Contract cleaners need an autonomous vacuum robot for carpeted offices. It cleans corridors and open floors at night, with nobody watching, and returns to an existing charging dock. By day, staff change the full dust load and clear hair or blockages. They have no tools and should not come into contact with the dust. People may still be in the building, so the exhaust must be HEPA filtered. The machine must notice stairs and obstacles, and a stop control must be in plain reach on top.

It works indoors on dry floors, crossing door strips and access ramps. It is a middle-priced professional machine, so cost matters but does not outrank uptime. The maker assembles cleaning machines and has a general metalworking shop. Its regular suppliers cover plastics, rubber, castings, profiles, pressings, springs, printed parts, composites and electronics.

| Need | Target or limit |
|---|---|
| Volume | 2,000 a year |
| Plan size | at most 560 × 560 mm |
| Height, with controls | at most 750 mm |
| Mass, empty of dust | at most 40 kg |
| Brushed width | at least 280 mm |
| Dust load | 3 kg, at least 3.5 litres |
| Run time | 2 h at a mean draw of 370 W |
| Travel speed | at least 0.7 m/s |
| Door strips | 10 mm high |
| Ramps on an unattended route | up to 1:12 |
| Obstacle view, about 200 mm above the floor | at least 230° |
| Force to sense a touch, driving forward | at most 30 N |
| Dock | two contacts on the front centreline, 253 and 282 mm above the floor; 29.2 V, 5 A |
| Daily care | no tools |

# The design

## What the floor asks of the drive

I take 35 kg for the machine and 3 kg for dust, which is 373 N. A 1:12 ramp pulls back with 373/12 = 31 N. A door strip is harder. With a full bag the front caster carries about 85 N by estimate. To lift its 50 mm wheel over 10 mm takes 85 × tan 53° = 113 N, or 4.5 N m at each 160 mm drive wheel. The drive wheel's own climb takes 120 N × 0.08 m × 0.48 = 4.6 N m.

## Stacking bag, blower and battery

Staff reach the bag daily and the battery rarely. The bag therefore lies under a lid on top, the blower below it, then the electronics, with the battery lowest between the wheels. Swapping bag and battery would shorten the air path, but would lift 7 kg by about 425 mm and raise the centre of mass by 7/35 × 425 = 85 mm.

Over its belt guard and sole the brush deck is 397 mm wide, and there are 340 mm between the tyres. Squeezing it in would cut the bristles from 325 to about 268 mm, below the 280 required. The roller therefore runs 130 mm ahead of the wheel axle.

## Keeping two driven wheels on the floor

The casters stand on the centreline, so only the drive wheels hold the body upright sideways.

| Option | Result |
|---|---|
| Rigid wheels and casters | At the foot of a 1:12 ramp the wheels hang 210/12 × 170/380 = 7.8 mm in the air |
| Two independent sprung arms | A 30 N push at 0.65 m shifts 51 N between the wheels; at 3.3 N/mm each wants to move 15 mm, a lean of nearly 5° |
| Both arms on one 16 mm shaft | Same droop travel; the push twists the shaft by about 0.1° |

I choose the common shaft. The wheels fall 20 mm and rise 10. Each spring gives 1.48 N/mm × 41 mm = 61 N at a lever of 102/68. With the axle's own weight, each tyre presses with about 120 N. The pivot lies low and ahead of the wheels, so braking draws the body down.

A coaxial gearmotor would have only 33 mm between arm and battery tray. Hub motors use the wheel's own volume instead.

| Axis | Needed | Available |
|---|---|---|
| Each wheel | 4.6 N m on a strip | 4 N m rated, 10 peak; 95 rpm gives 0.80 m/s |
| Roller | set by the carpet, to be tested | 0.18 N m × 42/14 = 0.54 N m at 1,333 rpm |
| Lid | 0.9 kg × 9.81 × 0.2 m = 1.8 N m | two friction hinges, 2.4 N m |

## A brush that follows the carpet

The deck trails from two pins. Its roller can fall 8 mm and rise 12, which covers a 10 mm strip. Moulded ramps on the sole lift it over edges, and skids keep it from sinking into the pile. The sole unlatches by hand. The roller then slides off its hexagon drive and its idle end pulls out, so hair slides off.

## Dirty air up, clean air down

A bag keeps dust away from staff, which an open bin would not. The bag measures 196 × 192 × 112 mm, or 4.1 litres. Air rises through a hose, a rigid riser and an elbow, and enters high in the chamber. It passes bag, foam and HEPA filter before the blower, then a muffler. A relief valve opens at 10 kPa to keep the blower cooled when the inlet is blocked. A plug in the elbow, under the lid, gives a straight way down into the top of the hose.

## An open slot for the scanner

The laser scanner looks out between skirt and shell. A frame at the body's edge would cut its view, so four posts stand further back, inside a tapered liner, and leave about 257°. Two time-of-flight sensors look down through the same slot for stairs, and four infrared ones watch the floor ahead of and behind the drive wheels. The posts carry every shelf, and the lifting grips screw straight to the rear pair. Covers carry no lifting load.

In steel, the three aluminium shelves would add about 0.81 litre × 5.2 kg/litre = 4.2 kg, which uses most of the mass allowance.

## A skirt that feels

The skirt is the bumper. Four springs hold it forward with 4 × 3.9 = 16 N, and a switch trips after 1.4 mm. Its 7 mm of travel cannot absorb even 0.7 m/s: 0.7²/(2 × 0.007) = 35 m/s². Scanner, camera and ultrasonic sensors must slow the robot first.

## Materials and processes at 2,000 a year

| Pieces | Material, process | What it asks of the shape |
|---|---|---|
| Skirt, shells, head, ducts | ABS, moulded | draft, even walls; wells and ribs come in the same shot, which thermoforming can't give |
| Lid; dark band and light ring | PC-ABS; PC, moulded | ribs under the lid; a channel for the light strip |
| Dust chamber and cover | glass-filled PP, moulded | ribs against suction |
| Sole, bumper sliders | acetal, moulded | springy latches, low friction |
| Base plate, brackets, cheeks | S235, S355, DC01; laser and bend | bends of one thickness, clinch nuts |
| Shelves, bag grid | 5052 aluminium, laser | flat |
| Posts, rails, hood, roller core | 6063 profile, sawn | constant section |
| Hub shells and covers | A380, die-cast, seats turned | draft, machining stock |
| Axles, shaft, spindles, contacts | C45, stainless, brass; turned | round or hexagon bar |
| Tyres, plugs, seals | rubber moulded; foam die-cut | beads, stretch fits or glue; no screws |

Motors, blower, battery, drivers, sensors, casters, hinges, the HEPA filter and the bag are bought.

## Power, stopping and leads

The dock's 29.2 V suits eight lithium iron phosphate cells, 25.6 V nominal. At 30 Ah they hold 768 Wh and recharge in about 6 h.

The stop button, in plain reach on the lid's front left corner, opens two relays in series for wheels and brush, and a separate relay for the blower. It also drops the wheel driver's enable inputs. That driver has its own logic supply, so it shorts the windings and goes on braking.

Leads climb through grommets behind the scanner's view, with loops at axle, deck and lid. The hose has an S-bend that gives as the deck floats.

## Building it and opening it

The base plate comes first, with brackets, posts and casters. Then follow the swing axle, brush deck, battery and skirt. The electronics shelf slides down the posts on to cross pins, then the waist plate with the blower. Front shell, head, dust chamber, lid and rear shell close it.

Bag, filters, elbow plug and roller come out by hand. Battery, wheels and deck unscrew from below. Skirt and scanner are the awkward ones: the upper body must first come off its four post screws.

## Check against the brief

| Target | Verdict |
|---|---|
| Plan 560 × 560 | Met: 507 × 498 over the side bulges |
| Height 750 | Met: 668.5 over the stop button |
| Mass 40 kg | About 35 kg estimated, which leaves 5 kg for wheel brakes and the larger pack; to be weighed with them |
| Brushed width 280 | Met: 325 over the bristles, or 291 without the three gaps at the guard bars |
| Dust 3 kg, 3.5 litres | Volume met: 4.1 litres; bag and grid to be tested with 3 kg |
| Run time 2 h | Met only by running a new battery flat: 768/370 = 2.08 h; missed with 10% kept for the way to the dock, 1.87 h; the pack must hold 2 × 370/0.9 = 822 Wh, or 32.1 Ah, when aged too, its size and mass to be worked out |
| Speed 0.7 m/s | 0.80 without the limit for stairs, 0.70 with it and nothing to spare; met only if the stop from 0.70 passes its test |
| 10 mm strips | Torque met; grip to be tested, since the caster needs a friction of 113/240 = 0.47, and the wheels' own climb tan 29° = 0.55 |
| Ramps 1:12, unattended | Missed: it can climb them, but has no parking brake and rolls away when power is off; limit 1:25, and that only if rolling drag holds 373/25 = 15 N, to be tested. Each drive wheel needs a spring-applied brake of 31 × 0.08 = 2.5 N m, double its share, with a hand release; its room is to be worked out |
| View 230° | Met: about 257° |
| Notice stairs | Seen about 240 mm ahead of the front caster; braking takes 0.8²/(2 × 1.5) = 0.21 m, which leaves 0.03 s to react. Software holds it to 0.7 m/s: 0.16 m leaves 0.11 s. An edge met at a slant may show only 150 mm ahead of a drive wheel, so beside stairs on its map the limit is 0.5 m/s: 0.5²/(2 × 1.5) = 0.083 m leaves 0.13 s. Both are to be tested |
| Touch 30 N | About 18 from springs, 3 from switches and 3 of friction, 24 N; to be tested |
| Dock | Contact heights met; the contacts lie about 8 and 13 mm behind the skirt's front, so the reach of the dock's own must be measured; mating to be tested |
| HEPA exhaust, no contact with dust | The filter lies ahead of the blower, its seals to be tested; a shutter closes the bag as it is lifted out, but hair from the roller is still handled; a pair of throw-away gloves comes with each bag |
| No tools for daily care | Met for bag and filters; missed for the roller: it comes out by hand too, but the machine must be tipped or raised to reach it, 35 kg that needs a cradle to tip and lock it, holding the frame and not skirt or covers, its shape to be worked out and tried; missed too for a blockage deep in the hose, which needs a rod: would the buyer accept a flexible one, kept in a sleeve under the lid? Its room there is to be checked |
| Middle price | Not costed; pieces and assembly must be priced at 2,000 a year before release |

Three more weak spots remain. The back of the skirt has no switch, and neither scanner nor camera looks straight back, so the robot reverses only slowly, over floor that it has just crossed. Someone may have stepped there, so two ultrasonic sensors in the back of the head, 510 mm above the floor, stop it, to be tested on clothed legs, which echo weakly. They can miss something low that has been put down there, so a further sensor low at the back must be worked out. The wheel bearings' own lips are the hubs' only seals; a felt ring against dust and hair, in the 1.5 mm gap beside each arm, is to be worked out. The front caster would lift at about 2 m/s² by estimate, so software limits acceleration to 1.5. Up a 1:12 ramp gravity takes 9.81/12 = 0.8 of those 2, so there the limit must drop below 1.2.

## Free to roll away

Wheel brakes, cradle, larger pack, low rear sensor, hub seals and a place for the rod aren't yet in the model that follows. They, the costing, every test still open above, including those of both speed limits and of the rear sensors, and the buyer's answer on the rod hold up its release; gloves need only be ready by delivery.

design.py (build123d, millimetres) builds the pieces and their assembly, and ends with product, the parts list, where each made piece names the folder of its shop programs. Its other words: bodies: what moves as one, the first standing still; joins: how the copies of a body hold; joints: a tree, each at 0 in the pose drawn; stops: copies that meet at the end of a range; couples: gears, screws, belts and cables; followers: pushed along until they touch; rolls: how it runs on the floor; springs: their two ends; cables: drawn only; order: each copy with the way it comes from, and how far; show: about six seconds of the product at work; along: threaded on before the wire is fixed; slings: cloth or cord fast to two bodies; bends: pressed aside as the other moves; yearly: how many are made in a year; spec: the ratings, loads, sizes and flows of such a product; drives: what moves each axis; tools: tool points with their payload. Part 1 of 5:

FILE: design.py
"""Autonomous carpet vacuum robot. The front is toward -y, the robot's left toward +x."""
import functools
import math

from build123d import *


# Plan: every cover is an offset of one outline, four crowned sides between four round corners
CORNER_AT, CROWN_BEHIND = 97, 1000
WALL, THIN_WALL, DRAFT = 3, 2.5, 1
SLOPE = math.tan(math.radians(DRAFT))

# Covers, as rows of (height, half width)
SKIRT, SKIRT_Y = ((28, 249), (182, 246.3)), -3.5  # as the bumper it stands 7.3 ahead of the shell, and 3.8 beside it
SHELL = ((196, 245.5), (228, 245), (462, 205))
HEAD = ((471, 198.5), (623, 196.5))
RING = ((623, 206.4), (646.5, 206))
LID = ((641, 189), (650, 188.8))
SKIRT_LOW, SKIRT_TOP, SHELL_TOP = SKIRT[0][0], SKIRT[1][0], SHELL[2][0]
HEAD_LOW, HEAD_TOP, RING_TOP, LID_LOW, LID_TOP = HEAD[0][0], HEAD[1][0], RING[1][0], LID[0][0], LID[1][0]
SKIRT_FLANGE, FRONT_FLANGE, REAR_FLANGE, HEAD_FLANGE, RING_FLANGE = 228, 180, 191, 174, 176  # half widths of the openings
ARCH_Y, ARCH_HALF, ARCH_TOP, ARCH_FACE, ARCH_YAW = -88, 60, 106, 251.5, 2
FRONT_LOW, REAR_STEP, REAR_RAMP = 218, 208, (70, 86)
SEAM, SEAM_GAP = ((196, 27), (462, 17)), 1  # (height, y)
SCOOP_Y, INSERT_LOW, INSERT_HIGH, INSERT_HALF = -211.5, 366, 26, (53, 84)
INSERT_THICK, SONAR_X, SONAR_D = (9, 3.5), 14, 16
CONTACT_Z, CONTACT_D, CONTACT_HOLE = (253, 282), 14, 6
GRIP_Y, GRIP_Z, GRIP_SIZE, GRIP_DEEP = 128, 388, (84, 38), 20
GRIP_GAP, GRIP_LEG, GRIP_SCREW_Z = 0.5, 19, (GRIP_Z - 28.5, GRIP_Z + 28.5)  # two hollow legs stand on a rear post
NECK_LOW, NECK_TOP = 459, 479
BAND_LOW, BAND_END, TAPE = 486, 19, 0.2
CAMERA_Z, CAMERA_WINDOW, CAMERA_SIZE, CAMERA_Y = 590, (94, 28), (100, 32, 24), -191.5
VENT_AT, VENT_SIZE, VENT_PITCH, VENTS = (70, 594), (36, 3.2), 6.5, 4
KEY_AT, BUTTON_AT, SWITCH_D = (59, 546), (80, 512), 12
BOSS_Z, BOSS_D, BOSS_FACE, BOSS_WALL, CAP_D, CAP_DEEP = 590, 56, 216, 2.3, 42, 11
HATCH_Z, HATCH, HATCH_THICK = 583, (86, 54, 8), 2
HATCH_RIM, HATCH_SKIRT, HATCH_GRIP = 4, 7, 0.3
REAR_SONAR, SONAR_SUNK = (70, 510), 7  # at (x, z) in the back of the head, below its hatch
RING_ROUND, RING_BORE, NOTCH_R, NOTCH_DEEP, NOTCH_LEAN, LID_NOTCH = 12, 191.5, 55, 9, 20, 8
RING_CHAMFER = 1.5  # on the inner edge, which the open lid's rear corners swing past
DISPLAY_Y, GLASS, PICTURE = -119, (160, 92, WALL), (154, 86, 1.2)
DISPLAY_BODY = (165, 100, 10)  # the standard 7 inch module, under the lid
STOP_AT, STOP_HOLE, STOP_D, STOP_TRAVEL = (134, -133), 16, 28, 3
LINER_Z, LINER_HALF, TOWER_HALF, TOWER_NOSE, TOWER_SLOPE = 183, 239.5, 222, (56, -140), 0.8
SOCKET_Z, SOCKET, SOCKET_SCREW_X = 191, (16, 8.4), 12.5  # XT60E

# Frame
STEEL, THIN_STEEL, SHELF = 3, 1.5, 2
BASE_Z, BASE_HALF, BASE_Y = 120, 238.4, -2.5  # its front edge lies 7 inside the skirt, and is the bumper's stop
BASE_TOP = BASE_Z + STEEL
SHELF_Z, SHELF_HALF, WAIST_Z, WAIST_HALF, TOP_Z, TOP_HALF = 220, 241.5, 449, 200, 618, 189
SHELF_TOP, WAIST_TOP, TOP_TOP = SHELF_Z + SHELF, WAIST_Z + SHELF, TOP_Z + SHELF
POST, POST_X, POST_Y, POST_GROOVE, POST_THREAD, POST_SIDE_THREAD = 20, 140, (-28, 135), (11, 5), 16, 17
SHELF_PIN, FOOT_PIN, PILOT_PIN = (4, 28), (3, 10), (4, 12)  # ISO 2338
FOOT_PIN_X, FOOT_PIN_OUT, PILOT_PIN_OUT, PIN_PRESS, PIN_PLAY = 6.8, 2.8, 7, 0.02, 0.1
POST_LEAD_IN, POST_PLAY = 2, 1  # the chamfer round its top, and its room on each side in shelf and waist plate
POST_LENGTH, POST_FACE = TOP_Z - BASE_TOP, POST_X + POST / 2
RAIL, RAIL_WALL, RAIL_Y, RAIL_SPAN = 20, 3, sum(POST_Y) / 2, POST_Y[1] - POST_Y[0]
RAIL_NUT_X, RAIL_NUT_Y, RAIL_LEVELS = 12, 45, (SHELF_TOP + RAIL / 2, WAIST_Z - RAIL / 2, TOP_Z - RAIL / 2)
CLEAR = {3: 3.4, 4: 4.5, 5: 5.5}  # clearance holes
CLINCH_HOLE, CLINCH_BODY, STANDOFF_HOLE, STANDOFF = {4: 5.4, 5: 6.4}, {4: 7.9, 5: 8.7}, 4.2, 10
GROMMET_HOLE, SMALL_GROMMET_HOLE, TIE_AWAY, DRIVER_HOLE = 30, 12, 24, 10
SLEEVE, SLEEVE_HOLE = (4.3, 6, 9, 2 * WALL, 0.8), 6.2  # compression limiter M4: bore, outside, flange, length, flange's thickness
PRESS, BEARING_PRESS, JOURNAL_PRESS = 0.03, 0.012, 0.008  # interference of bushes and studs, of outer rings (M7) and of inner rings (m5)
SHELL_BRACKET, SHELL_BRACKET_Y, SHELL_BRACKET_HOLES, SHELL_PLAY = (20, 17.5, 40), 242, (12, 10.5, 24), 1  # (down, in, across)

# Wheels and their suspension
WHEEL_D, TRACK, AXLE_Y, TYRE_WIDE, TREADS = 160, 380, 40, 40, 30
AXLE_Z = WHEEL_D / 2
HUB_D, HUB_BORE, HUB_COVER_D, HUB_BOSS_D, HUB_SCREW_R, HUB_SCREWS = 136, 124, 140, 40, 65, 6
HUB_BEARING, HUB_SEATS = (15, 32, 9, 20.4), (-26, 15)  # 6002: bore, outside, width, inner ring
HUB_SEAT_D, HUB_END_PLAY = HUB_BEARING[1] - BEARING_PRESS, 0.2
AXLE_TAIL, AXLE_SHOULDER, AXLE_D, AXLE_FLATS, AXLE_BORE, AXLE_THREAD = -82, -30, 12, 10, 6, 15
AXLE_COLLAR_D, STATOR_SEAT_D, STATOR_D, STACK, LEAD_SLOT = 20, 18, 110, 18, (-14, 5)
SLIP = 0.012  # play of a journal that slides into its ring (g6)
# Both arms trail from one shaft, low and ahead of the wheels: braking draws the body down, and the axle holds it upright sideways
ARM_WIDE, ARM_BELOW, ARM_ABOVE, ARM_NOSE, ARM_TAIL, ARM_STEP, ARM_SCREW_X, KEY_WAY = 40, 30, 15, 10, 12, 18, 9, 6.5
ARM_DROOP, ARM_BUMP = 16, 8.5  # degrees: the wheels fall by 20 and rise by 10; the foot of a 1:8 ramp asks for a fall of 11.7
SHAFT_D, SHAFT_HALF, SHAFT_FLATS, BUSH_D, CLIP = 16, 157, 10, 18, (12, 23, 1.3)
PIVOT_Y, PIVOT_Z, PIVOT_FACE, PIVOT_SCREW_Y = POST_Y[0], AXLE_Z - ARM_BELOW - SHAFT_FLATS / 2, 115.6, 18
ARM_LENGTH, DROP_AT, DROP_D = AXLE_Y - PIVOT_Y, (0, 44), 5  # the drop sensor about the pivot: the arm covers all of it to 12 of droop, and half at 16
DROP_GAP, SHAFT_FLOAT = 1.2, 0.1  # the sensor is sure of steel to 2, and stays clear of the arm when a side load flexes its bracket
ARM_FLOOR = AXLE_Z - ARM_BELOW + STEEL
SPRING_Y, SPRING_SEAT = 74, ARM_FLOOR + ARM_STEP
WHEEL_SPRING = dict(wire=2, outer=24, active_coils=10, free_length=90, fitted_length=BASE_Z - SPRING_SEAT)  # 62 N: each wheel presses with 120 N, and with 80 at that ramp's foot
ROD_D, ROD_LENGTH, BUFFER_D, BUFFER_BORE, BUMP_BUFFER, DROOP_BUFFER = 8, 90, 16, 7, 32.5, 7.8
ROD_SLOT_AHEAD = 4.5  # the arm's slot runs this far ahead of the rod, which comes forward in it as the arm droops
SHOULDER_THREAD, SHOULDER_HOLE = 11, 6.2  # ISO 7379, shoulder 8
CASTER_Y, CASTER_HIGH, CASTER_D, CASTER_TRAIL, CASTER_HOLES = 190, 70, 50, 20, 42
HAT_INSIDE, HAT_HALF, HAT_LONG, HAT_SCREWS = 66, 58, 56, (98, 32)
HAT_HIGH = BASE_Z - CASTER_HIGH

# Brush deck, about the roller's axis
ROLLER_Y, ROLLER_D, CORE_D, CORE_HALF, SPINDLE_AF = -90, 60, 36, 167, 10
ROLLER_Z = ROLLER_D / 2
HOOD_HALF, HOOD_LOW, HOOD_SIDE, HOOD_ROOF, HOOD_TOP, HOOD_EDGES = 178, -21, 34, 34, 38, (-44, 44)
HOOD_LEDGE, HOOD_BEAD = -6, 2  # the sole's latches catch on the ledge in front, and its hooks turn on the bead behind
HOOD_PORTS = [(-38.5, -10), (38.5, -10), (-32, 28), (32, 28)]
CHEEK_OUT = HOOD_HALF + STEEL
DECK_PIVOT, DECK_BUSH_D, DECK_PIN = (-90, 63), 10, 10
DECK_SWING, DECK_NOSE = (-5.3, 7.3), (-18, 30)  # the roller falls by 8 and rises by 12; the corners that stop it, about the pivot
MOTOR_AT, MOTOR_D, MOTOR_LONG, MOTOR_SCREW_R, MOTOR_SHAFT_D, TENSION = (-60, 32), 42, 82, 12.5, 5, 3
BELT_ANGLE = math.degrees(math.atan2(MOTOR_AT[1], MOTOR_AT[0]))
BELT_PITCH, BELT_WIDE, TEETH, PULLEY_X = 3, 9, (42, 14), 189
ROLLER_BEARING, BEARING_X = (8, 22, 7, 12.5), 171  # 608
HOUSING_SEAT_D = ROLLER_BEARING[1] - BEARING_PRESS
HOUSING_D, HOUSING_FLANGE, HOUSING_LIP_D, HOUSING_SCREW_R = 28, 42, 18, 17.5
DRIVE_HOUSING, IDLE_HOUSING = (CHEEK_OUT - BEARING_X, 5, 2), (4, 8, 1)  # length of nose and of flange, bearings
DRIVE_SPINDLE, IDLE_SPINDLE, SPINDLE_FLAT, SET_SCREW = (11, 35), (20, ROLLER_BEARING[2]), (14, 3.5), 4  # length of hexagon and of journal
CAP_OUTSIDE, CAP_FLOOR, CAP_RIM, CAP_SKIRT, ROLLER_FLOAT = 40, 3, 6.5, 3, 0.3
GUARD_R, GUARD_HIGH, GUARD_WALL, GUARD_EARS = (24, 19), 28, 1.6, [(10, 27), (-63, 8)]
SOLE, MOUTH, BARS, BAR_WIDE, LIP_Y, LIP_HALF = 3.5, (172, 23), (-84, 0, 84), 6, 37, 170
SOLE_SPAN, SOLE_HALF, SOLE_PEG, SOLE_PEG_AT = (-188, HOOD_HALF), 51, 4, (0, -39)
RAMP_LEAN, RAMP_THICK, TOE_Z, HEEL_Z = 30, 3.4, SKIRT_LOW, 20  # ramps reach this high above the floor: in front as high as anything that passes under the bumper
TOE_X, HEEL_X = ((56, 116), (154, 174)), ((20, 110), (154, 164))  # clear of caster, latches, hooks, pivot brackets and wheels
SOLE_KEEL, SKID = ((-50, -2.2), (-32, -SOLE), (48, -SOLE)), (3, 30, 3.5)  # the underside between the ramps; a skid's width, half length and height
LATCH_X, HOOK_X, LATCH_WIDE, LATCH_THICK, LATCH_BARB = (-135, 135), (-140, 0, 140), 20, 1.8, 0.8
HOSE_BORE, HOSE_D, HOSE_Z, HOSE_BEND_Z, CUFF, CUFF_BORES, SPIGOT_BORE, SPIGOT_SCREW_X = 38, 44, (82, WAIST_Z - 2), (295, 420), 24, (36.2, 37.4), 33, 29
HANGER_WIDE, HANGER_SCREWS = 32, [(x, ROLLER_Y + DECK_PIVOT[0]) for x in (146, 160)]

# Bumper
BUMP, SWAY, WELL_X, WELL_Y, WELL, SLIDER_Y, SLIDER_NECK = 7, 5, 95, 195, (35, 46), 12, (8, 14)
SLIDER_LOW, SLIDER_TOP, SLIDER_WIDE = WALL + 0.8, WALL + 3.5, 24
REAR_SLOT_PLAY = (0.8, 2.5)  # beside and behind a rear slider: the front row alone, next to the switches, sets where the skirt rests
BUMPER_SPRING = dict(wire=0.7, outer=8, active_coils=14, free_length=36, fitted_length=27)  # four press with 16 N, five times the friction
SWITCH_Y, SWITCH_SCREW_X, SWITCH_TRAVEL, SWITCH_PRESSED, BUMP_TURN = -153.5, 9, 7, 6, 0.7

# Cliff sensors: two look down outside and ahead of the tyres, two behind, and two through the slot, 240 ahead of the front caster
FLANK_CLIFF, REAR_CLIFF, CLIFF_SCREW_X = (218, -110), (137, 205), 18.5
STAIR_AT, STAIR_SIZE, STAIR_LEAN, STAIR_SCREW_X, STAIR_PLUG = (60, -226), (30, 16, 9), 40, 10, 7

# Battery and electronics
BATTERY, BATTERY_Y, BATTERY_Z = (170, 130, 165), 65, 42
BATTERY_PLUG, BATTERY_PLUG_AT, BATTERY_GROMMET = (30, 16, 20), (-55, 72), (-103, 148)  # an angled plug on the pack's back, at (x, z) under the base plate
BATTERY_FOAM, BATTERY_PAD, PAD_CORNER = (150, 40, 8), 5.5, 5  # the pad as cut, and its thickness when squeezed
TRAY_INSIDE, TRAY, TRAY_SCREWS, STRAP, STRAP_SCREWS = 171, (212, 100), (196, 84), (244, 68), (228, 44)
POWER_AT, POWER_BOARD, CONTROL_AT, CONTROL_BOARD, BOARD, BOARD_EDGE = (0, 25), (176, 100), (85, -165), (130, 70), 1.6, 5
BOARD_Z = SHELF_Z + STANDOFF
COMPUTER_AT, COMPUTER = (-75, -174), (110, 76, 36)
WHEEL_DRIVER_AT, WHEEL_DRIVER = (0, 150), (150, 96, 31)
DRIVER_AT, DRIVER = (198, 55), (50, 90, 26)
MODULE_EAR, SOCKET_TOP = (6, 2), 15
POWER_PLUGS = {"battery": (-78, 14), "wheels": (42, 32), "fan": (-35, -1), "brush": (76, 29), "dock": (-57, -42), "hand charger": (-74, -42),
               "key": (-20, -42), "stop": (12, -42), "control": (30, -42), "computer": (66, -42), "enable": (38, 6)}  # pin 1 of each
POWER_LINK = ["GND", "ENABLE 1", "ENABLE 2", "STOP", "RAIL", "DOCKED", "PLUGGED"]  # the lead between the two boards, after its supply core
CONTROL_PLUGS = {"supply": (-52, 28), "can": (-28, 28), "battery": (-17, 28), "brush": (-6, 28), "fan": (7, 28), "light": (20, 28), "reed": (29, 28),
                 "button": (38, 28), "computer": (47, 28), "cliff 6": (-52, -28), "cliff 2": (-41, -28), "cliff 4": (-30, -28), "cliff 5": (-19, -28),
                 "cliff 1": (-8, -28), "cliff 3": (3, -28), "sonar 2": (14, -28), "sonar 1": (27, -28), "bumper 2": (40, -28), "bumper 1": (49, -28), "drop": (54, -10), "rear sonar": (54, 3)}

# Air path
CHAMBER, CHAMBER_Y, CHAMBER_LOW, CHAMBER_FLANGE = (220, 220, 30), 0, 459, (254, 244, 42)
CHAMBER_RIM = TOP_TOP + WALL
CHAMBER_SCREW_X, CHAMBER_SCREW_Y, SEAL_THICK, SEAL_SQUEEZED = 119, (-75, 60), 3, 2
PLUG_INSET, FLOOR_RIB = WALL + 0.6, 7
FILTER, FILTER_FRAME, FILTER_TAB, FILTER_GAP, FOAM_FILTER = (160, 140, 15), 5, (2, 30, 7), 3.5, (154, 144, 5)  # both lie over the fan's inlet
BAG, BAG_Y, GRID, GRID_Z, WALL_RIB_HALF, WALL_RIB_TOP = (196, 192, 112), 2, (196, 190, 26), 492, 99, 596
PORT_Z, PORT_D, PORT_SCREWS, PORT_SEAL, PORT_GAP = 583, 34, (94, 32), (50, 36, 6), 4.5  # the seal's outside, bore and thickness, and its gap
COLLAR, COLLAR_NECK, COLLAR_TOP, HOLDER = (68, 56, 3), 48, 26, (110, 64, 1)
ELBOW_FLANGE, ELBOW_D, ELBOW_HIGH, ELBOW_LEG_AT, ELBOW_LEG = (110, 52, 8), 44, 50, 30, 52
CLEAN_OUT_D, CLEAN_OUT_HIGH = 28, 30
RISER_D, RISER_ENDS, RISER_SCREW_X = 40.6, (-30, 73), 34  # its ends about the waist plate's top
COUPLER_Z, COUPLER_BORES, COUPLER_GRIP, COUPLER_BAND, COUPLER_HIGH = WAIST_TOP + RISER_ENDS[1], (38.6, 37.2, 46), 16, (3, 19), 28  # on the riser, on the elbow, at the mouth
HOSE_CLIP = (HOSE_D - 1.6, 9, 0.7)  # bore when tight, width and thickness of its band
RELIEF_AT, RELIEF_HOLE = (-30, 30), 20
FAN_Y, FAN_D, FAN_MOTOR_D, FAN_Z, FAN_HOLE, FAN_LEAD_HOLE = 20, 110, 70, (345, 452), 122, 8
MUFFLER, MUFFLER_Y, MUFFLER_LOW, MUFFLER_RIM, MUFFLER_SCREWS = (176, 184, 14), 43, 335, WAIST_Z - SEAL_SQUEEZED, (192, 130)
OUTLET_FOAM, OUTLET_Y, LINING = (120, 60, 8), 97, (140, 80, 8)
# Seals of closed-cell EPDM foam: outline and window, each (wide, long, corner), and thickness as cut
CHAMBER_SEAL = (*((CHAMBER[0] + 2 * grow, CHAMBER[1] + 2 * grow, CHAMBER[2] + grow) for grow in (3, -PLUG_INSET - 0.5)), SEAL_THICK)
MUFFLER_SEAL = (*((MUFFLER[0] + 2 * grow, MUFFLER[1] + 2 * grow, MUFFLER[2] + grow) for grow in (3, -THIN_WALL)), SEAL_THICK)
FILTER_SEAL = (*((FILTER[0] + 2 * grow, FILTER[1] + 2 * grow, 3 + grow) for grow in (5, 0)), 8)  # round the filter's frame; squeezed from 5 to FILTER_GAP
INLET_SEAL = (105, 75, 10)  # round: outside, bore and thickness; squeezed to 7

# Lid hinges and catch
HINGE_X, HINGE_Y, HINGE_Z, LID_OPENS, LID_BOSS_Z, KNUCKLE_D = 85, 177, 645.5, 95, 637, 6
HINGE_FOOT, HINGE_LEAF, FOOT_HALF, FOOT_THREAD, LEAF = [(-5, -23), (5, -23)], [(16, -43), (16, -13)], 9, 9, (14, 3)
STAY, STAY_HALF, STAY_TAP_X, STAY_THREAD, STAY_Y = 20, 61, 45, 10, POST_Y[1] + POST / 2 + 2
CHECK_X, CHECK_Y, CHECK_WEBBING = 138, (-5, 15), (15, 1)  # two straps stop the open lid, 114 from its axis; y on the top plate and on the lid
LID_LEAD_X, LID_LEAD_Y, LID_LEAD_Z, LID_LEAD_D, CLIP_REACH = (72, -57), 171, 634, 4, 7  # stop and display leads: they run back, and then along the axis
LID_REST_AT, MAGNET_AT, DISPLAY_SCREW_X = (130, 169), (-150, -100), (40, 90)
REED_ASIDE = 7  # the magnet stands over one blade of the reed switch: over the middle it would not pull it in
REED_AT = (MAGNET_AT[0] + REED_ASIDE, MAGNET_AT[1])


def grid(wide, long, at=(0, 0)):
    """The four corners of a rectangle."""
    return [(at[0] + x * wide / 2, at[1] + y * long / 2) for y in (-1, 1) for x in (1, -1)]


def both(*spots):
    """Each spot and its twin on the right side."""
    return [(side * x, y) for side in (1, -1) for x, y in spots]


def circle(r, count, start=0, at=(0, 0)):
    turns = [math.radians(start + 360 * k / count) for k in range(count)]
    return [(at[0] + r * math.cos(t), at[1] + r * math.sin(t)) for t in turns]


def module_screws(size, at=(0, 0)):
    return circle(max(size[:2]) / 2 + MODULE_EAR[0], 2, 0 if size[0] > size[1] else 90, at)


def board_screws(size, at=(0, 0)):
    """In the corners, and on a long board in the middle of its long edges too."""
    spots = grid(size[0] - 2 * BOARD_EDGE, size[1] - 2 * BOARD_EDGE, at)
    return spots + [(at[0], y) for _, y in spots[::2] if size[0] > 150]


# Hole patterns that two pieces share
POSTS = both(*((POST_X, y) for y in POST_Y))
FOOT_PINS, PILOTS = [(x + dx, y) for x, y in POSTS for dx in (-FOOT_PIN_X, FOOT_PIN_X)], both((POST_X, POST_Y[0]))
PIVOT_SCREWS = both(*((POST_X, PIVOT_Y + y) for y in (-PIVOT_SCREW_Y, PIVOT_SCREW_Y)))
ARM_SCREWS = both(*((POST_X + x, PIVOT_Y) for x in (-ARM_SCREW_X, ARM_SCREW_X)))
RAIL_SCREWS = both(*((POST_FACE + RAIL_NUT_X, RAIL_Y + y) for y in (-RAIL_NUT_Y, RAIL_NUT_Y)))
FRONT_HAT_BOLTS, REAR_HAT_SCREWS = grid(*HAT_SCREWS, (0, -CASTER_Y)), grid(*HAT_SCREWS, (0, CASTER_Y))
TRAY_BOLTS, STRAP_BOLTS = grid(*TRAY_SCREWS, (0, BATTERY_Y)), grid(*STRAP_SCREWS, (0, BATTERY_Y))
WELLS = grid(2 * WELL_X, 2 * WELL_Y)
SLIDERS = [(x, y + SLIDER_Y) for x, y in WELLS]
SWITCH_SCREWS = both(*((WELL_X + x, SWITCH_Y) for x in (-SWITCH_SCREW_X, SWITCH_SCREW_X)))
CLIFF_SCREWS = ([(x, y + dy) for x, y in both(FLANK_CLIFF) for dy in (-CLIFF_SCREW_X, CLIFF_SCREW_X)]
                + [(x + dx, y) for x, y in both(REAR_CLIFF) for dx in (-CLIFF_SCREW_X, CLIFF_SCREW_X)])
CLIFF_LEADS = both((REAR_CLIFF[0], 175))
STAIR_SCREWS = [(x + dx, y) for x, y in both(STAIR_AT) for dx in (-STAIR_SCREW_X, STAIR_SCREW_X)]
BASE_GROMMETS, SHELF_GROMMETS = both((100, -30)), both((100, -30), (105, 75))
WAIST_GROMMETS, TOP_GROMMETS = [(62, -150), (135, -95), (0, 160)], [(0, 150)]
LINER_SCREWS = both((35, -131), (213, 3), (70, 211))
SHELL_SCREWS = both((166, -60), (100, -158))
SHELL_BRACKET_SCREWS = both((SHELL_BRACKET_HOLES[2] / 2, SHELL_BRACKET_Y - SHELL_BRACKET_HOLES[1]))
LID_RESTS = both((LID_REST_AT[0], -LID_REST_AT[1]), (LID_REST_AT[1], -LID_REST_AT[0]))  # on both sides of the stop button
RING_SCREWS = both((45, -181), (152, -157), (181, -40), (181, 70), (152, 157), (25, 182))
CAMERA_SCREWS, CAMERA_TAP_X = both((38, -150)), 22.5
HINGES = both((HINGE_X, HINGE_Y))
HINGE_SCREWS = [(x + dx, y + dy) for x, y in HINGES for dx, dy in HINGE_FOOT]
STAY_SCREWS = [(x + side * STAY_TAP_X, y + HINGE_FOOT[0][1]) for x, y in HINGES for side in (-1, 1)]
LEAF_SCREWS = [(x + dx, y + dy) for x, y in HINGES for dx, dy in HINGE_LEAF]
CHECK_ANCHORS, CHECK_SCREWS = (both((CHECK_X, y)) for y in CHECK_Y)
LEAD_CLIPS = [clip for x, side in zip(LID_LEAD_X, (1, -1))  # each by its screw, and the turn from +x to its eye
              for clip in (*(((x - side * CLIP_REACH, y), 90 - side * 90) for y in (-40, 100)), ((x - side * 18, LID_LEAD_Y - CLIP_REACH), 90))]
CLIP_SCREWS = [spot for spot, _ in LEAD_CLIPS]
CHAMBER_SCREWS, COVER_SCREWS = both(*((CHAMBER_SCREW_X, y) for y in CHAMBER_SCREW_Y)), both((CHAMBER_SCREW_X, CHAMBER_Y))
MUFFLER_BOLTS = grid(*MUFFLER_SCREWS, (0, MUFFLER_Y))
BOARD_SCREWS = board_screws(POWER_BOARD, POWER_AT) + board_screws(CONTROL_BOARD, CONTROL_AT)
MODULE_SCREWS = (module_screws(COMPUTER, COMPUTER_AT) + module_screws(WHEEL_DRIVER, WHEEL_DRIVER_AT)
                 + [spot for at in both(DRIVER_AT) for spot in module_screws(DRIVER, at)])


# ---------------------------------------------------------------- shared forms

def outline(half, z=0):
    """The plan of the body at this half width."""
    reach = math.hypot(CROWN_BEHIND + CORNER_AT, CORNER_AT)
    corner, r = Vector(CORNER_AT, CORNER_AT, z), half + CROWN_BEHIND - reach
    start = corner + Vector(CROWN_BEHIND + CORNER_AT, CORNER_AT) * (r / reach)
    quarter = [Edge.make_three_point_arc((start.X, -start.Y, z), (half, 0, z), start),
               Edge.make_three_point_arc(start, corner + Vector(1, 1).normalized() * r, (start.Y, start.X, z))]
    return Wire([edge.rotate(Axis.Z, turn) for turn in (0, 90, 180, 270) for edge in quarter])


def half_at(rows, z):
    """The half width of these rows at a height."""
    (z0, a), (z1, b) = next((pair for pair in zip(rows, rows[1:]) if z <= pair[1][0]), rows[-2:])
    return a + (b - a) * (z - z0) / (z1 - z0)


def drum(rows, inset=0, low=None, high=None):
    """The body through rows, set in by inset, from low to high."""
    low, high = rows[0][0] if low is None else low, rows[-1][0] if high is None else high
    levels = [low, *(z for z, _ in rows[1:-1] if low < z < high), high]
    return Solid.make_loft([outline(half_at(rows, z) - inset, z) for z in levels], ruled=True)


def slab(half, low, high):
    return Solid.extrude(Face(outline(half, low)), (0, 0, high - low))


def prism(plane, corners, deep):
    """A polygon on a plane, drawn out along its normal."""
    return Solid.extrude(plane * Face(Wire.make_polygon(corners)), plane.z_dir * deep)


def across(corners, half=300):
    """A side view (y, z), drawn out across the whole robot."""
    return prism(Plane.YZ.offset(-half), corners, 2 * half)


def tub(size, low, high, at=(0, 0), inset=0, draft=DRAFT, blend=0):
    """A rounded box (wide, long, corner) that has its size at low and narrows toward high, which may lie below; blend rounds that end."""
    with BuildPart() as part:
        for z, less in ((low, inset), (high, inset + abs(high - low) * math.tan(math.radians(draft)))):
            with BuildSketch(Plane((*at, z))):
                RectangleRounded(size[0] - 2 * less, size[1] - 2 * less, max(size[2] - less, 0.3))
        loft(ruled=True)
        if blend:
            fillet(part.edges().group_by(Axis.Z)[-1 if high > low else 0], blend)
    return part.part


def peg(d, low, high, at=(0, 0), draft=DRAFT):
    """A drafted round, d across at low, that narrows toward high."""
    way = Plane((*at, low), z_dir=(0, 0, high - low))
    return Solid.make_cone(d / 2, d / 2 - abs(high - low) * math.tan(math.radians(draft)), abs(high - low), way)


def rod(d, low, high, at=(0, 0)):
    return Solid.make_cylinder(d / 2, high - low, Plane((*at, low)))


def block(x, y, z):
    """A box between these limits."""
    return Solid.make_box(x[1] - x[0], y[1] - y[0], z[1] - z[0], Plane((x[0], y[0], z[0])))


def turned(profile):
    """A profile of (radius, z) revolved about z; a third number rounds that corner."""
    with BuildPart() as part:
        with BuildSketch(Plane.XZ) as section:
            Polygon(*(corner[:2] for corner in profile), align=None)
            for r, z, blend in (corner for corner in profile if len(corner) == 3):
                fillet(section.vertices().sort_by_distance((r, z))[0], blend)
        revolve(axis=Axis.Z)
    return part.part


def sleeve(outer, bore, long):
    with BuildPart() as part:
        with BuildSketch():
            Circle(outer / 2)
            Circle(bore / 2, mode=Mode.SUBTRACT)
        extrude(amount=long)
    return part.part


def folded(corners, thick, long):
    """Sheet whose middle runs through corners (x, z), bent at a radius of one thickness, long in y."""
    with BuildPart() as part:
        with BuildSketch(Plane.XZ):
            with BuildLine():
                FilletPolyline(*corners, radius=1.5 * thick)
            trace(line_width=thick)
        extrude(amount=long / 2, both=True)
    return part.part


def hat(inside, half, high, thick, long):
    """A hat section with its flanges on z = 0 and the outside of its crown at high."""
    side, foot, crown = (inside + thick) / 2, thick / 2, high - thick / 2
    return folded([(-half, foot), (-side, foot), (-side, crown), (side, crown), (side, foot), (half, foot)], thick, long)


def holes(spots, d, plane=Plane.XY):
    """Cuts through holes in the part being built."""
    add([plane * rod(d, -700, 700, spot) for spot in spots], mode=Mode.SUBTRACT)


def round_ends(part, x, radius):
    """Rounds the upright corners of a sheet's flanges that end at +-x."""
    fillet([edge for edge in part.edges().filter_by(Axis.Z) if abs(abs(edge.center().X) - x) < 0.01], radius)


def grommet_holes(spots, way):
    """Each with a hole beside it for the tie that relieves its cables."""
    holes(spots, GROMMET_HOLE)
    holes([(x + way[0] * TIE_AWAY, y + way[1] * TIE_AWAY) for x, y in spots], CLEAR[4])


def on_side(rows, y, z, inset=0):
    """A plane on the left wall, with z pointing out of it."""
    turn = math.asin(y / (half_at(rows, z) + CROWN_BEHIND))
    lean = (half_at(rows, z - 1) - half_at(rows, z + 1)) / 2
    r = half_at(rows, z) + CROWN_BEHIND
    plane = Plane((r * math.cos(turn) - CROWN_BEHIND, y, z), x_dir=(-math.sin(turn), math.cos(turn), 0), z_dir=(math.cos(turn), math.sin(turn), lean))
    return plane.offset(-inset)


def on_front(rows, z, inset=0):
    """A plane on the middle of the front wall, with z pointing out of it."""
    return Plane(Rot(0, 0, -90) * on_side(rows, 0, z, inset).location)


# ---------------------------------------------------------------- covers

def arch(inset):
    """The bulge over the left end of the brush deck."""
    r, spring = ARCH_HALF - inset, ARCH_TOP - ARCH_HALF - SKIRT_LOW
    yaw = math.tan(math.radians(ARCH_YAW))
    face = Plane((ARCH_FACE - inset, ARCH_Y, SKIRT_LOW), x_dir=(-yaw, 1, 0), z_dir=(1, yaw, SLOPE))
    lean = math.radians(2 * DRAFT)
    touch, foot = (r * math.cos(lean), spring + r * math.sin(lean)), r / math.cos(lean) + (spring + 5) * math.tan(lean)
    with BuildPart() as part:
        with BuildSketch(face):
            with BuildLine():
                Polyline((-touch[0], touch[1]), (-foot, -5), (foot, -5), touch)
                ThreePointArc(touch, (0, spring + r), (-touch[0], touch[1]))
            make_face()
        extrude(amount=-40)
        if not inset:
            fillet(part.faces().sort_by(Axis.X)[-1].edges().sort_by(Axis.Z)[1:], 2.5)
    return part.part


def skirt_form(inset, low):
    with BuildPart() as part:
        add(drum(SKIRT, inset, SKIRT_LOW - 3, SKIRT_TOP - inset).moved(Pos(0, SKIRT_Y)))
        fillet(part.edges().group_by(Axis.Z)[-1], 1.2 if inset else 2)
        add(arch(inset))
        add(arch(inset).mirror(Plane.YZ))
        split(bisect_by=Plane.XY.offset(low))
    return part.part


def well(at, grow, low, high=SKIRT_TOP):
    """The form of a bumper well, grow outside its room."""
    return tub((WELL[0] + 2 * grow, WELL[1] + 2 * grow, 2 + grow), low, high, at, draft=-DRAFT)


def skirt_opening(low, high):
    """The opening in the skirt's top flange, between the four shelves that carry the wells."""
    with BuildPart() as part:
        add(slab(SKIRT_FLANGE, low, high))
        with BuildSketch(Plane.XY.offset(low)):
            with Locations([(x, y + math.copysign(10, y)) for x, y in WELLS]):
                RectangleRounded(WELL[0] + 16, WELL[1] + 36, 8)
        extrude(amount=high - low, mode=Mode.SUBTRACT)
    return part.part


def make_skirt():
    """The skirt is the bumper. It floats on the floors of four wells: back to the base plate's edge, and in front to either side, which draws one switch's well back."""
    floor = BASE_TOP + WALL
    with BuildPart() as part:
        add(skirt_form(0, SKIRT_LOW))
        add(skirt_form(WALL, SKIRT_LOW - 1), mode=Mode.SUBTRACT)
        add(skirt_opening(SKIRT_TOP - 2 * WALL, SKIRT_TOP + 1), mode=Mode.SUBTRACT)
        for x, y in WELLS:
            add(well((x, y), THIN_WALL, BASE_TOP))
            add(well((x, y), 0, floor, SKIRT_TOP + 1), mode=Mode.SUBTRACT)
            for side in (-1, 1):  # two ribs seat the spring
                add(tub((2, 10, 0.5), floor - 1, floor + 8, (x + side * 5.4, y - WELL[1] / 2 + 4)))
        with BuildSketch(Plane.XY.offset(BASE_TOP)):
            for x, y in SLIDERS:
                beside, behind = (SWAY, 0) if y < 0 else REAR_SLOT_PLAY
                with Locations((x, y + SLIDER_NECK[1] / 2 + behind)):
                    Rectangle(SLIDER_NECK[0] + 2 * beside, SLIDER_NECK[1] + behind + BUMP + 1, align=(Align.CENTER, Align.MAX))
        extrude(amount=WALL, mode=Mode.SUBTRACT)
    return part.part


def tower(inset, low, high):
    """The raised middle of the slot liner; its nose leaves the scanner 257 degrees."""
    (x, y), far = TOWER_NOSE, 260
    with BuildPart() as part:
        for z in (low, high):
            less = inset + (z - LINER_Z) * SLOPE
            nose = (x - less * math.tan(math.atan(TOWER_SLOPE) / 2), y + less)
            wing = (far, nose[1] + (far - nose[0]) * TOWER_SLOPE)
            with BuildSketch(Plane.XY.offset(z)):
                Polygon((-nose[0], nose[1]), nose, wing, (far, far), (-far, far), (-far, wing[1]), align=None)
        loft(ruled=True)
        add(drum(((LINER_Z, TOWER_HALF), (LINER_Z + 100, TOWER_HALF - 100 * SLOPE)), inset, low, high), mode=Mode.INTERSECT)
    return part.part


def socket_window():
    with BuildPart() as part:
        with BuildSketch(Plane.XZ.offset(-300)):
            with Locations((0, SOCKET_Z)):
                Rectangle(*SOCKET)
            with Locations(both((SOCKET_SCREW_X, SOCKET_Z))):
                Circle(CLEAR[3] / 2)
        extrude(amount=90)
    return part.part


def make_slot_liner():
    with BuildPart() as part:
        add(slab(LINER_HALF, LINER_Z, LINER_Z + THIN_WALL))
        add(tower(0, LINER_Z + 1, SHELF_Z))
        add(tower(THIN_WALL, LINER_Z - 1, SHELF_Z - THIN_WALL), mode=Mode.SUBTRACT)
        add(tower(12, SHELF_Z - 4, SHELF_Z + 1), mode=Mode.SUBTRACT)
        for spot in LINER_SCREWS:
            add(peg(7.5, SHELF_Z - 1, SHELF_Z - 11, spot))
            add(rod(2.8, SHELF_Z - 9, SHELF_Z, spot), mode=Mode.SUBTRACT)
        add(rod(52, LINER_Z, LINER_Z + THIN_WALL, (0, -CASTER_Y)), mode=Mode.SUBTRACT)
        add(socket_window(), mode=Mode.SUBTRACT)
    return part.part


SCOOP = Plane((0, SCOOP_Y, INSERT_LOW), x_dir=(1, 0, 0), z_dir=(0, -1, SLOPE))


def scoop(grow):
    """The recess in the front that takes the sensor insert and runs out above it."""
    (low, high), top = INSERT_HALF, 80
    side = [(low + grow / 2, -grow), (high + grow, INSERT_HIGH - grow / 2), (high + grow + 3, top)]
    return prism(SCOOP.offset(-grow), side + [(-x, z) for x, z in reversed(side)], 40)


def behind_seam(shift):
    (z0, y0), (z1, y1) = SEAM
    lean = (y1 - y0) / (z1 - z0) * 50
    return across([(y0 - lean + shift, z0 - 50), (300, z0 - 50), (300, z1 + 50), (y1 + lean + shift, z1 + 50)])


def shell_ring(low, flange, opening):
    """The tapered wall with its sunk flange, before it is parted."""
    rim = ((flange + WALL, 202.2), (SHELL_TOP, 202.5))
    with BuildPart() as part:
        add(drum(SHELL, 0, low))
        fillet(part.edges().group_by(Axis.Z)[-1], 1.5)
        add(drum(SHELL, WALL, low - 1, flange), mode=Mode.SUBTRACT)
        add(drum(rim, high=SHELL_TOP + 1), mode=Mode.SUBTRACT)
        add(slab(opening, flange - 1, SHELL_TOP), mode=Mode.SUBTRACT)
    return part.part


FRONT_HOLES = [(SCOOP.location * Pos(x, INSERT_HIGH / 2), 10) for x in (-SONAR_X, SONAR_X)] + [(on_front(SHELL, z).location, CONTACT_HOLE) for z in CONTACT_Z]


def front_moulding():
    """Slides on over the waist plate. Its four screws go in from above, and a driver reaches them through the top plate."""
    with BuildPart() as part:
        add(shell_ring(FRONT_LOW, WAIST_TOP, FRONT_FLANGE))
        add(scoop(WALL) & drum(SHELL, WALL / 2, FRONT_LOW, WAIST_Z))
        add(scoop(0), mode=Mode.SUBTRACT)
        add(behind_seam(-SEAM_GAP / 2), mode=Mode.SUBTRACT)
        with BuildSketch(Plane.XY.offset(WAIST_TOP)):  # ears
            for x, y in SHELL_SCREWS:
                SlotCenterPoint(Vector(x, y) * 1.05, (x, y), 16)
            with Locations(SHELL_SCREWS):
                Circle(CLEAR[4] / 2, mode=Mode.SUBTRACT)
        extrude(amount=WALL)
    return part.part


def make_front_shell():
    with BuildPart() as part:
        add(front_moulding())
        add([place * rod(d, -10, 5) for place, d in FRONT_HOLES], mode=Mode.SUBTRACT)
    return part.part


def grip_prism(grow):
    """The outline of the left grip, drawn inward along x; it has its size at the wall."""
    grow += 1.5
    return Plane.YZ * tub((GRIP_SIZE[0] + 2 * grow, GRIP_SIZE[1] + 2 * grow, 6 + grow), 300, 140, (GRIP_Y, GRIP_Z))


def under_rear_shell():
    (y0, y1), low = REAR_RAMP, SHELL[0][0]
    return across([(-300, 100), (300, 100), (300, low), (y1, low), (y0, REAR_STEP), (-300, REAR_STEP)])


REAR_FLANGE_Z, REAR_SCREW_Z, REAR_SINK = WAIST_Z - SHELL_PLAY - WALL, SHELF_Z - SHELL_BRACKET_HOLES[0], 9
REAR_HOLES = [Pos(x, half_at(SHELL, REAR_SCREW_Z) - 0.1, REAR_SCREW_Z) * Rot(-90, 0, 0) for x, _ in SHELL_BRACKET_SCREWS]


def rear_moulding():
    """Slides in like a drawer: two ribs stand on the shelf, the flange lies under the waist plate, and its openings frame the grips."""
    with BuildPart() as part:
        add(shell_ring(SHELL[0][0] - 2, REAR_FLANGE_Z, REAR_FLANGE))
        add(behind_seam(SEAM_GAP / 2), mode=Mode.INTERSECT)
        add(under_rear_shell(), mode=Mode.SUBTRACT)
        add([grip_prism(0), grip_prism(0).mirror(Plane.YZ)], mode=Mode.SUBTRACT)
        add([tub((24, 1.3, 0.4), SHELF_TOP, SHELF_TOP + 80, spot, draft=-0.5) & drum(SHELL, WALL / 2) for spot in both((243, 60))])
    return part.part


def make_rear_shell():
    with BuildPart() as part:
        add(rear_moulding())
        with Locations(REAR_HOLES):
            CounterSinkHole(CLEAR[4] / 2, REAR_SINK / 2, depth=2 * WALL, counter_sink_angle=90)
    return part.part


def shell_layer(inset):
    """The shell's form about the grips, set in by inset."""
    (z0, a), (z1, b), low = *SHELL[1:], GRIP_Z - 80
    with BuildPart() as part:
        with BuildSketch(Plane.XY.offset(low)):
            add(Face(outline(half_at(SHELL, low) - inset)))
        extrude(amount=160, taper=math.degrees(math.atan2(a - b, z1 - z0)))
    return part.part


def grip_leg(z, inset, floor):
    """A hollow leg of the left grip, from outside the shell in to floor."""
    side = GRIP_LEG + 2 * (220 - 195) * SLOPE
    return Plane.YZ * tub((side, side, 5), 220, floor, (POST_Y[1], z), inset)


def make_left_grip():
    """Screwed to a rear post behind the shell, so that a lift goes straight into the frame."""
    face = WALL + GRIP_GAP
    with BuildPart() as part:
        add((grip_prism(6) & shell_layer(face)) - shell_layer(face + THIN_WALL))
        add((grip_prism(THIN_WALL - 0.5) & shell_layer(face + 1)) - shell_layer(GRIP_DEEP + THIN_WALL))
        add([grip_leg(z, 0, POST_FACE) & shell_layer(face + 0.4) for z in GRIP_SCREW_Z])
        web = Plane.YZ * tub((2.4, GRIP_SCREW_Z[1] - GRIP_SCREW_Z[0], 0.5), 200, POST_FACE, (POST_Y[1], GRIP_Z), draft=0.5)
        add(web & shell_layer(GRIP_DEEP + 1))
        add(grip_prism(-0.5) - shell_layer(GRIP_DEEP), mode=Mode.SUBTRACT)
        add([grip_leg(z, THIN_WALL, POST_FACE + WALL) for z in GRIP_SCREW_Z], mode=Mode.SUBTRACT)
        holes([(POST_Y[1], z) for z in GRIP_SCREW_Z], CLEAR[5], Plane.YZ)
    return part.part


def make_right_grip():
    with BuildPart() as part:
        add(make_left_grip())
        mirror(about=Plane.YZ, mode=Mode.REPLACE)
    return part.part


def insert_form(inset, low):
    """The grey wedge, about the lower edge of its back."""
    (a, b), (thick, thin) = INSERT_HALF, INSERT_THICK
    with BuildPart() as part:
        with BuildSketch(Plane.XY.offset(low)):
            Polygon((-a, 0), (a, 0), (b, INSERT_HIGH), (-b, INSERT_HIGH), align=None)
            offset(amount=-0.3 - inset, kind=Kind.INTERSECTION)
        extrude(amount=thick + 2, taper=DRAFT)
        split(bisect_by=Plane((0, 0, thick - inset), z_dir=(0, thick - thin, INSERT_HIGH)), keep=Keep.BOTTOM)
    return part.part


def make_sensor_insert():
    eyes = [(x, INSERT_HIGH / 2) for x in (-SONAR_X, SONAR_X)]
    with BuildPart() as part:
        add(insert_form(0, 0))
        add(insert_form(2, -1), mode=Mode.SUBTRACT)
        add([peg(SONAR_D + 6.5, INSERT_THICK[0], 0, eye) & insert_form(1, -1) for eye in eyes])
        add([peg(SONAR_D + 0.3, 0, INSERT_THICK[0], eye, 0.6) for eye in eyes], mode=Mode.SUBTRACT)
    return part.part


def neck_form(inset, low):
    with BuildPart() as part:
        add(drum(((NECK_LOW, 197.7), (HEAD_LOW, 197.5)), inset, low, HEAD_LOW - inset))
        add(drum(HEAD, WALL + TAPE + inset, HEAD_LOW - WALL, NECK_TOP + inset))
    return part.part


def make_neck_ring():
    with BuildPart() as part:
        add(neck_form(0, NECK_LOW))
        add(neck_form(THIN_WALL, NECK_LOW - 1), mode=Mode.SUBTRACT)
    return part.part


def band_field(grow):
    """Where the dark band lies."""
    low, top = BAND_LOW - grow, HEAD_TOP + 10
    return across([(-300, low), (BAND_END + grow, low), (BAND_END + grow + (top - low) * SLOPE, top), (-300, top)])


def head_form(inset, low):
    with BuildPart() as part:
        add(drum(HEAD, inset, low, HEAD_TOP - inset))
        add(band_field(inset) - drum(HEAD, inset + WALL + TAPE, HEAD_LOW, HEAD_TOP + 20), mode=Mode.SUBTRACT)
    return part.part


def camera_prism(wide, high):
    with BuildPart() as part:
        with BuildSketch(Plane.XZ.offset(170)):
            with Locations((0, CAMERA_Z)):
                SlotOverall(wide, high)
        extrude(amount=90)
    return part.part


def head_piercings(side):
    """The holes in one side of the head, along x."""
    with BuildPart() as part:
        with BuildSketch(Plane.YZ.offset(side * 170)):
            with Locations((POST_Y[1], BOSS_Z)):
                Circle(7)
            if side > 0:
                with Locations(VENT_AT), GridLocations(0, VENT_PITCH, 1, VENTS):
                    SlotOverall(*VENT_SIZE)
                with Locations(KEY_AT, BUTTON_AT):
                    Circle(SWITCH_D / 2 + 0.25)
        extrude(amount=side * 90)
    return part.part


def camera_opening():
    return camera_prism(CAMERA_SIZE[0] + 2, CAMERA_SIZE[1] + 2)


HATCH_PLACE = Rot(0, 0, 180) * on_front(HEAD, HATCH_Z).location


def hatch_opening():
    """The leads to lid and light ring are reached here."""
    face = half_at(HEAD, HATCH_Z)
    return Plane.XZ * tub(HATCH, 2 * WALL - face, -face - 80, (0, HATCH_Z), HATCH_RIM, draft=0)


def make_head_shell():
    with BuildPart() as part:
        add(head_form(0, HEAD_LOW))
        add(head_form(WALL, HEAD_LOW - 1), mode=Mode.SUBTRACT)
        add(slab(HEAD_FLANGE, TOP_Z, HEAD_TOP + 1), mode=Mode.SUBTRACT)
        add([rod(SLEEVE_HOLE, TOP_Z, HEAD_TOP, spot) for spot in RING_SCREWS], mode=Mode.SUBTRACT)
        add([camera_opening(), hatch_opening(), head_piercings(1), head_piercings(-1)], mode=Mode.SUBTRACT)
        add([Plane.XZ * rod(SONAR_D + 0.15, -250, -170, spot) for spot in both(REAR_SONAR)], mode=Mode.SUBTRACT)
    return part.part


def hatch_saddle():
    """The head, as the cover meets it."""
    return HATCH_PLACE.inverse() * drum(HEAD)


def make_hatch_cover():
    """A soft cover on the back of the head, which holds by its skirt."""
    with BuildPart() as part:
        add(tub(HATCH, -HATCH_THICK, HATCH_THICK, blend=1))
        add(hatch_saddle(), mode=Mode.SUBTRACT)
        skirt = tub(HATCH, 0.5, -HATCH_SKIRT, inset=HATCH_RIM - HATCH_GRIP, blend=1)
        add(skirt - tub(HATCH, -HATCH_SKIRT, 0.5, inset=HATCH_RIM + HATCH_THICK))
    return part.part

def make_dark_band():
    with BuildPart() as part:
        add(drum(HEAD, 0, HEAD_LOW, HEAD_TOP - TAPE))
        add(drum(HEAD, WALL, HEAD_LOW - 1, HEAD_TOP + 1), mode=Mode.SUBTRACT)
        add(band_field(-TAPE), mode=Mode.INTERSECT)
        add(camera_prism(*CAMERA_WINDOW), mode=Mode.SUBTRACT)
    return part.part


RING_OPENING = ((HEAD_TOP, RING_BORE), (RING_TOP, RING_BORE + 0.4))


def ring_form(inset, low):
    """The domed rim of the light ring, with a finger scoop on each side that falls toward the lid."""
    notch = Pos(RING_BORE, 0, RING_TOP - NOTCH_DEEP) * Rot(0, -NOTCH_LEAN, 0) * (Plane.YZ * rod(2 * (NOTCH_R + inset), -30, 40, (0, NOTCH_R)))
    with BuildPart() as part:
        with BuildSketch(Plane.XY.offset(low)):
            add(Face(outline(half_at(RING, low) - inset)))
        extrude(amount=RING_TOP - inset - low, taper=DRAFT)
        if inset:
            chamfer(part.edges().group_by(Axis.Z)[-1], 7 - inset / 2)
        else:
            fillet(part.edges().group_by(Axis.Z)[-1], RING_ROUND)
        add(drum(RING_OPENING, -inset, low - 1 if inset else HEAD_TOP + WALL, RING_TOP + 1), mode=Mode.SUBTRACT)
        if not inset:
            chamfer(part.faces().filter_by(Plane.XY).sort_by(Axis.Z)[-1].inner_wires()[0].edges(), RING_CHAMFER)
        add([notch, notch.mirror(Plane.YZ)], mode=Mode.SUBTRACT)
    return part.part


def ring_window(low):
    return drum(((HEAD_TOP, RING_FLANGE), (HEAD_TOP + WALL, RING_FLANGE + WALL * SLOPE)), 0, low, HEAD_TOP + 2 * WALL)


def strip_lead_way():
    return block((-2.5, 2.5), (RING_FLANGE - 2, RING_BORE + WALL + 1), (HEAD_TOP - 1, HEAD_TOP + WALL))


def make_light_ring():
    with BuildPart() as part:
        add(ring_form(0, HEAD_TOP))
        add(ring_form(WALL, HEAD_TOP - 1), mode=Mode.SUBTRACT)  # the channel for the light strip
        add(ring_window(HEAD_TOP - 1), mode=Mode.SUBTRACT)
        add([rod(SLEEVE_HOLE, HEAD_TOP, HEAD_TOP + WALL, spot) for spot in RING_SCREWS], mode=Mode.SUBTRACT)
        add(strip_lead_way(), mode=Mode.SUBTRACT)
    return part.part


def lid_form(inset, low):
    with BuildPart() as part:
        with BuildSketch(Plane.XY.offset(low)):
            add(Face(outline(half_at(LID, low) - inset)))
        extrude(amount=LID_TOP - inset - low, taper=DRAFT)
        fillet(part.edges().group_by(Axis.Z)[-1], 4.5 - inset)
    return part.part


DISPLAY_SCREWS = both((DISPLAY_SCREW_X[1], DISPLAY_Y))
REST_Z = HEAD_TOP + 2 * WALL


def lid_notches():
    """They break the rim beside the ring's scoops, and leave the top as a lip with 21 of room under it."""
    return [peg(2 * NOTCH_R, LID_TOP + 1, LID_LOW - 1, spot) for spot in both((LID[0][1] - LID_NOTCH + NOTCH_R, 0))]


def knuckle_rooms():
    return [tub((35, KNUCKLE_D + 1, 1), LID_TOP - WALL - 1, HINGE_Z + KNUCKLE_D / 2 + 0.15, (x + 7.5, y)) for x, y in HINGES]


def make_lid():
    under = LID_TOP - WALL
    with BuildPart() as part:
        add(lid_form(0, LID_LOW))
        add(lid_form(WALL, LID_LOW - 1), mode=Mode.SUBTRACT)
        for y in (-55, 15, 85):  # ribs
            add(tub((340, 1.7, 0.5), under + 1, LID_LOW, (0, y)))
        for x, y in HINGES:  # a ladder of deep ribs takes each hinge's torque
            add([tub((1.9, 233, 0.5), under + 1, LID_BOSS_Z + 0.5, (x + dx, 61), draft=0.5) for dx in (-13, 27)])
            add(tub((41, 1.9, 0.5), under + 1, LID_BOSS_Z + 0.5, (x + 7, y + HINGE_LEAF[0][1]), draft=0.5))
            add(tub((1.9, 80, 0.5), under + 1, LID_BOSS_Z + 0.5, (x + HINGE_LEAF[1][0], y + HINGE_LEAF[1][1] - 40), draft=0.5))
        for spot in CHECK_SCREWS:
            add([peg(7.5, under + 1, LID_BOSS_Z, spot), tub((1.9, 140, 0.5), under + 1, LID_BOSS_Z + 1, spot, draft=0.5)])
            add(rod(2.8, LID_BOSS_Z, under - 0.5, spot), mode=Mode.SUBTRACT)
        for spot in LEAF_SCREWS + DISPLAY_SCREWS + CLIP_SCREWS:
            add(peg(6.2, under + 1, LID_BOSS_Z, spot))
            add(rod(2.3, LID_BOSS_Z, under - 0.5, spot), mode=Mode.SUBTRACT)
        add(knuckle_rooms(), mode=Mode.SUBTRACT)
        for spot in LID_RESTS:
            add(peg(8, under + 1, REST_Z, spot))
            add(peg(4.4, REST_Z, under, spot), mode=Mode.SUBTRACT)
        add(peg(10, under + 1, REST_Z + 2, MAGNET_AT))
        add(peg(5, REST_Z + 2, under, MAGNET_AT), mode=Mode.SUBTRACT)
        add(rod(6.1, REST_Z + 2, REST_Z + 5, MAGNET_AT), mode=Mode.SUBTRACT)
        with BuildSketch(Plane((0, DISPLAY_Y, LID_TOP))):
            RectangleRounded(GLASS[0] + 1, GLASS[1] + 1, 2)
        extrude(amount=-WALL, mode=Mode.SUBTRACT)
        add(lid_notches(), mode=Mode.SUBTRACT)
        holes([STOP_AT], STOP_HOLE + 0.2)
    return part.part


BOSS = Plane((BOSS_FACE, POST_Y[1], BOSS_Z), x_dir=(0, 1, 0), z_dir=(1, 0, 0))


def boss_saddle():
    """The head, as the boss meets it."""
    return BOSS.location.inverse() * slab(half_at(HEAD, BOSS_Z - BOSS_D / 2) + 0.1, BOSS_Z - 90, BOSS_Z + 90)


def boss_form(inset):
    with BuildPart() as part:
        add(peg(BOSS_D + 1.5 - 2 * inset, -60 - inset, -inset))
        if not inset:
            fillet(part.edges().sort_by(Axis.Z)[-1], 3)
        add(peg(CAP_D + 2 * inset, 1, -CAP_DEEP - inset), mode=Mode.SUBTRACT)
    return part.part


def make_boss():
    """A socket for the optional handle, saddled on a rear corner of the head."""
    with BuildPart() as part:
        add(boss_form(0))
        add(boss_form(BOSS_WALL), mode=Mode.SUBTRACT)
        add(boss_saddle(), mode=Mode.SUBTRACT)
        holes([(0, 0)], CLEAR[5])
    return part.part


CAP_BEAD = (CAP_D / 2 + 0.2, 1)  # radius and height


def make_boss_cap():
    """A soft plug: its bead is 0.4 a side larger than the socket."""
    r, top = CAP_D / 2, CAP_DEEP - 1
    return turned([(r - 2, 0), (r - 0.6, 0), CAP_BEAD, (r + 0.1, 3), (r - 0.2, 4), (r - 0.4, top, 1), (0, top), (0, top - 2), (r - 2.2, top - 2)])


CONTACT_CROWN, CONTACT_STEM, CONTACT_NECK = (1, 3.5), 15, (CONTACT_HOLE + PRESS, 2.4)  # stem and neck
CONTACT_DOME = (CONTACT_D ** 2 / 4 + (CONTACT_CROWN[1] - CONTACT_CROWN[0]) ** 2) / (2 * (CONTACT_CROWN[1] - CONTACT_CROWN[0]))


def make_contact():
    """A domed charging stud with an M5 stem; its knurled neck keeps it from turning in the shell."""
    r, (rim, crown), (neck, long) = CONTACT_D / 2, CONTACT_CROWN, CONTACT_NECK
    with BuildPart() as part:
        with BuildSketch(Plane.XZ):
            with BuildLine():
                Polyline((0, crown), (0, -CONTACT_STEM), (1.9, -CONTACT_STEM), (2.5, 0.6 - CONTACT_STEM), (2.5, -long), (neck / 2, 0.5 - long), (neck / 2, 0), (r, 0), (r, rim))
                RadiusArc((r, rim), (0, crown), -CONTACT_DOME)
            make_face()
        revolve(axis=Axis.Z)
    return part.part


# ---------------------------------------------------------------- frame

def make_base_plate():
    with BuildPart() as part:
        add(slab(BASE_HALF, 0, STEEL).moved(Pos(0, BASE_Y)))
        with BuildSketch():
            with Locations(both((TRACK / 2, AXLE_Y))):
                RectangleRounded(52, WHEEL_D + 6, 6)
            with Locations((0, BATTERY_Y)):
                RectangleRounded(BATTERY[0] + 2, BATTERY[1] + 2, 2)
            with Locations((0, ROLLER_Y)):
                Circle(34)
            with Locations(both((70, -105), (110, -105))):  # the exhaust leaves through these
                SlotOverall(60, 22, rotation=90)
        extrude(amount=STEEL, mode=Mode.SUBTRACT)
        grommet_holes(BASE_GROMMETS, (0, 1))
        grommet_holes([BATTERY_GROMMET], (0, -1))
        holes(CLIFF_LEADS, SMALL_GROMMET_HOLE)
        holes(POSTS + PIVOT_SCREWS + FRONT_HAT_BOLTS + REAR_HAT_SCREWS, CLEAR[5])
        holes(FOOT_PINS, FOOT_PIN[0] + PIN_PLAY)
        holes(both((POST_X, SPRING_Y)), SHOULDER_HOLE)
        holes(TRAY_BOLTS, CLINCH_HOLE[5])
        holes(SLIDERS + STRAP_BOLTS + both(*HANGER_SCREWS), CLINCH_HOLE[4])
        holes(SWITCH_SCREWS + CLIFF_SCREWS, 3)
    return part.part


def post_section():
    """Corners of the post's H profile; its web runs along x and takes the threads."""
    half, (wide, deep) = POST / 2, POST_GROOVE
    side = [(half, half), (wide / 2, half), (wide / 2 - 1, half - deep), (1 - wide / 2, half - deep), (-wide / 2, half), (-half, half)]
    return side + [(-x, -y) for x, y in side]


POST_TAPS = sorted(z - BASE_TOP for z in (*RAIL_LEVELS, *GRIP_SCREW_Z, BOSS_Z))
SHELF_PIN_Z, SHELF_PIN_HOLE = SHELF_Z - SHELF_PIN[0] / 2, SHELF_PIN[0] - PIN_PRESS
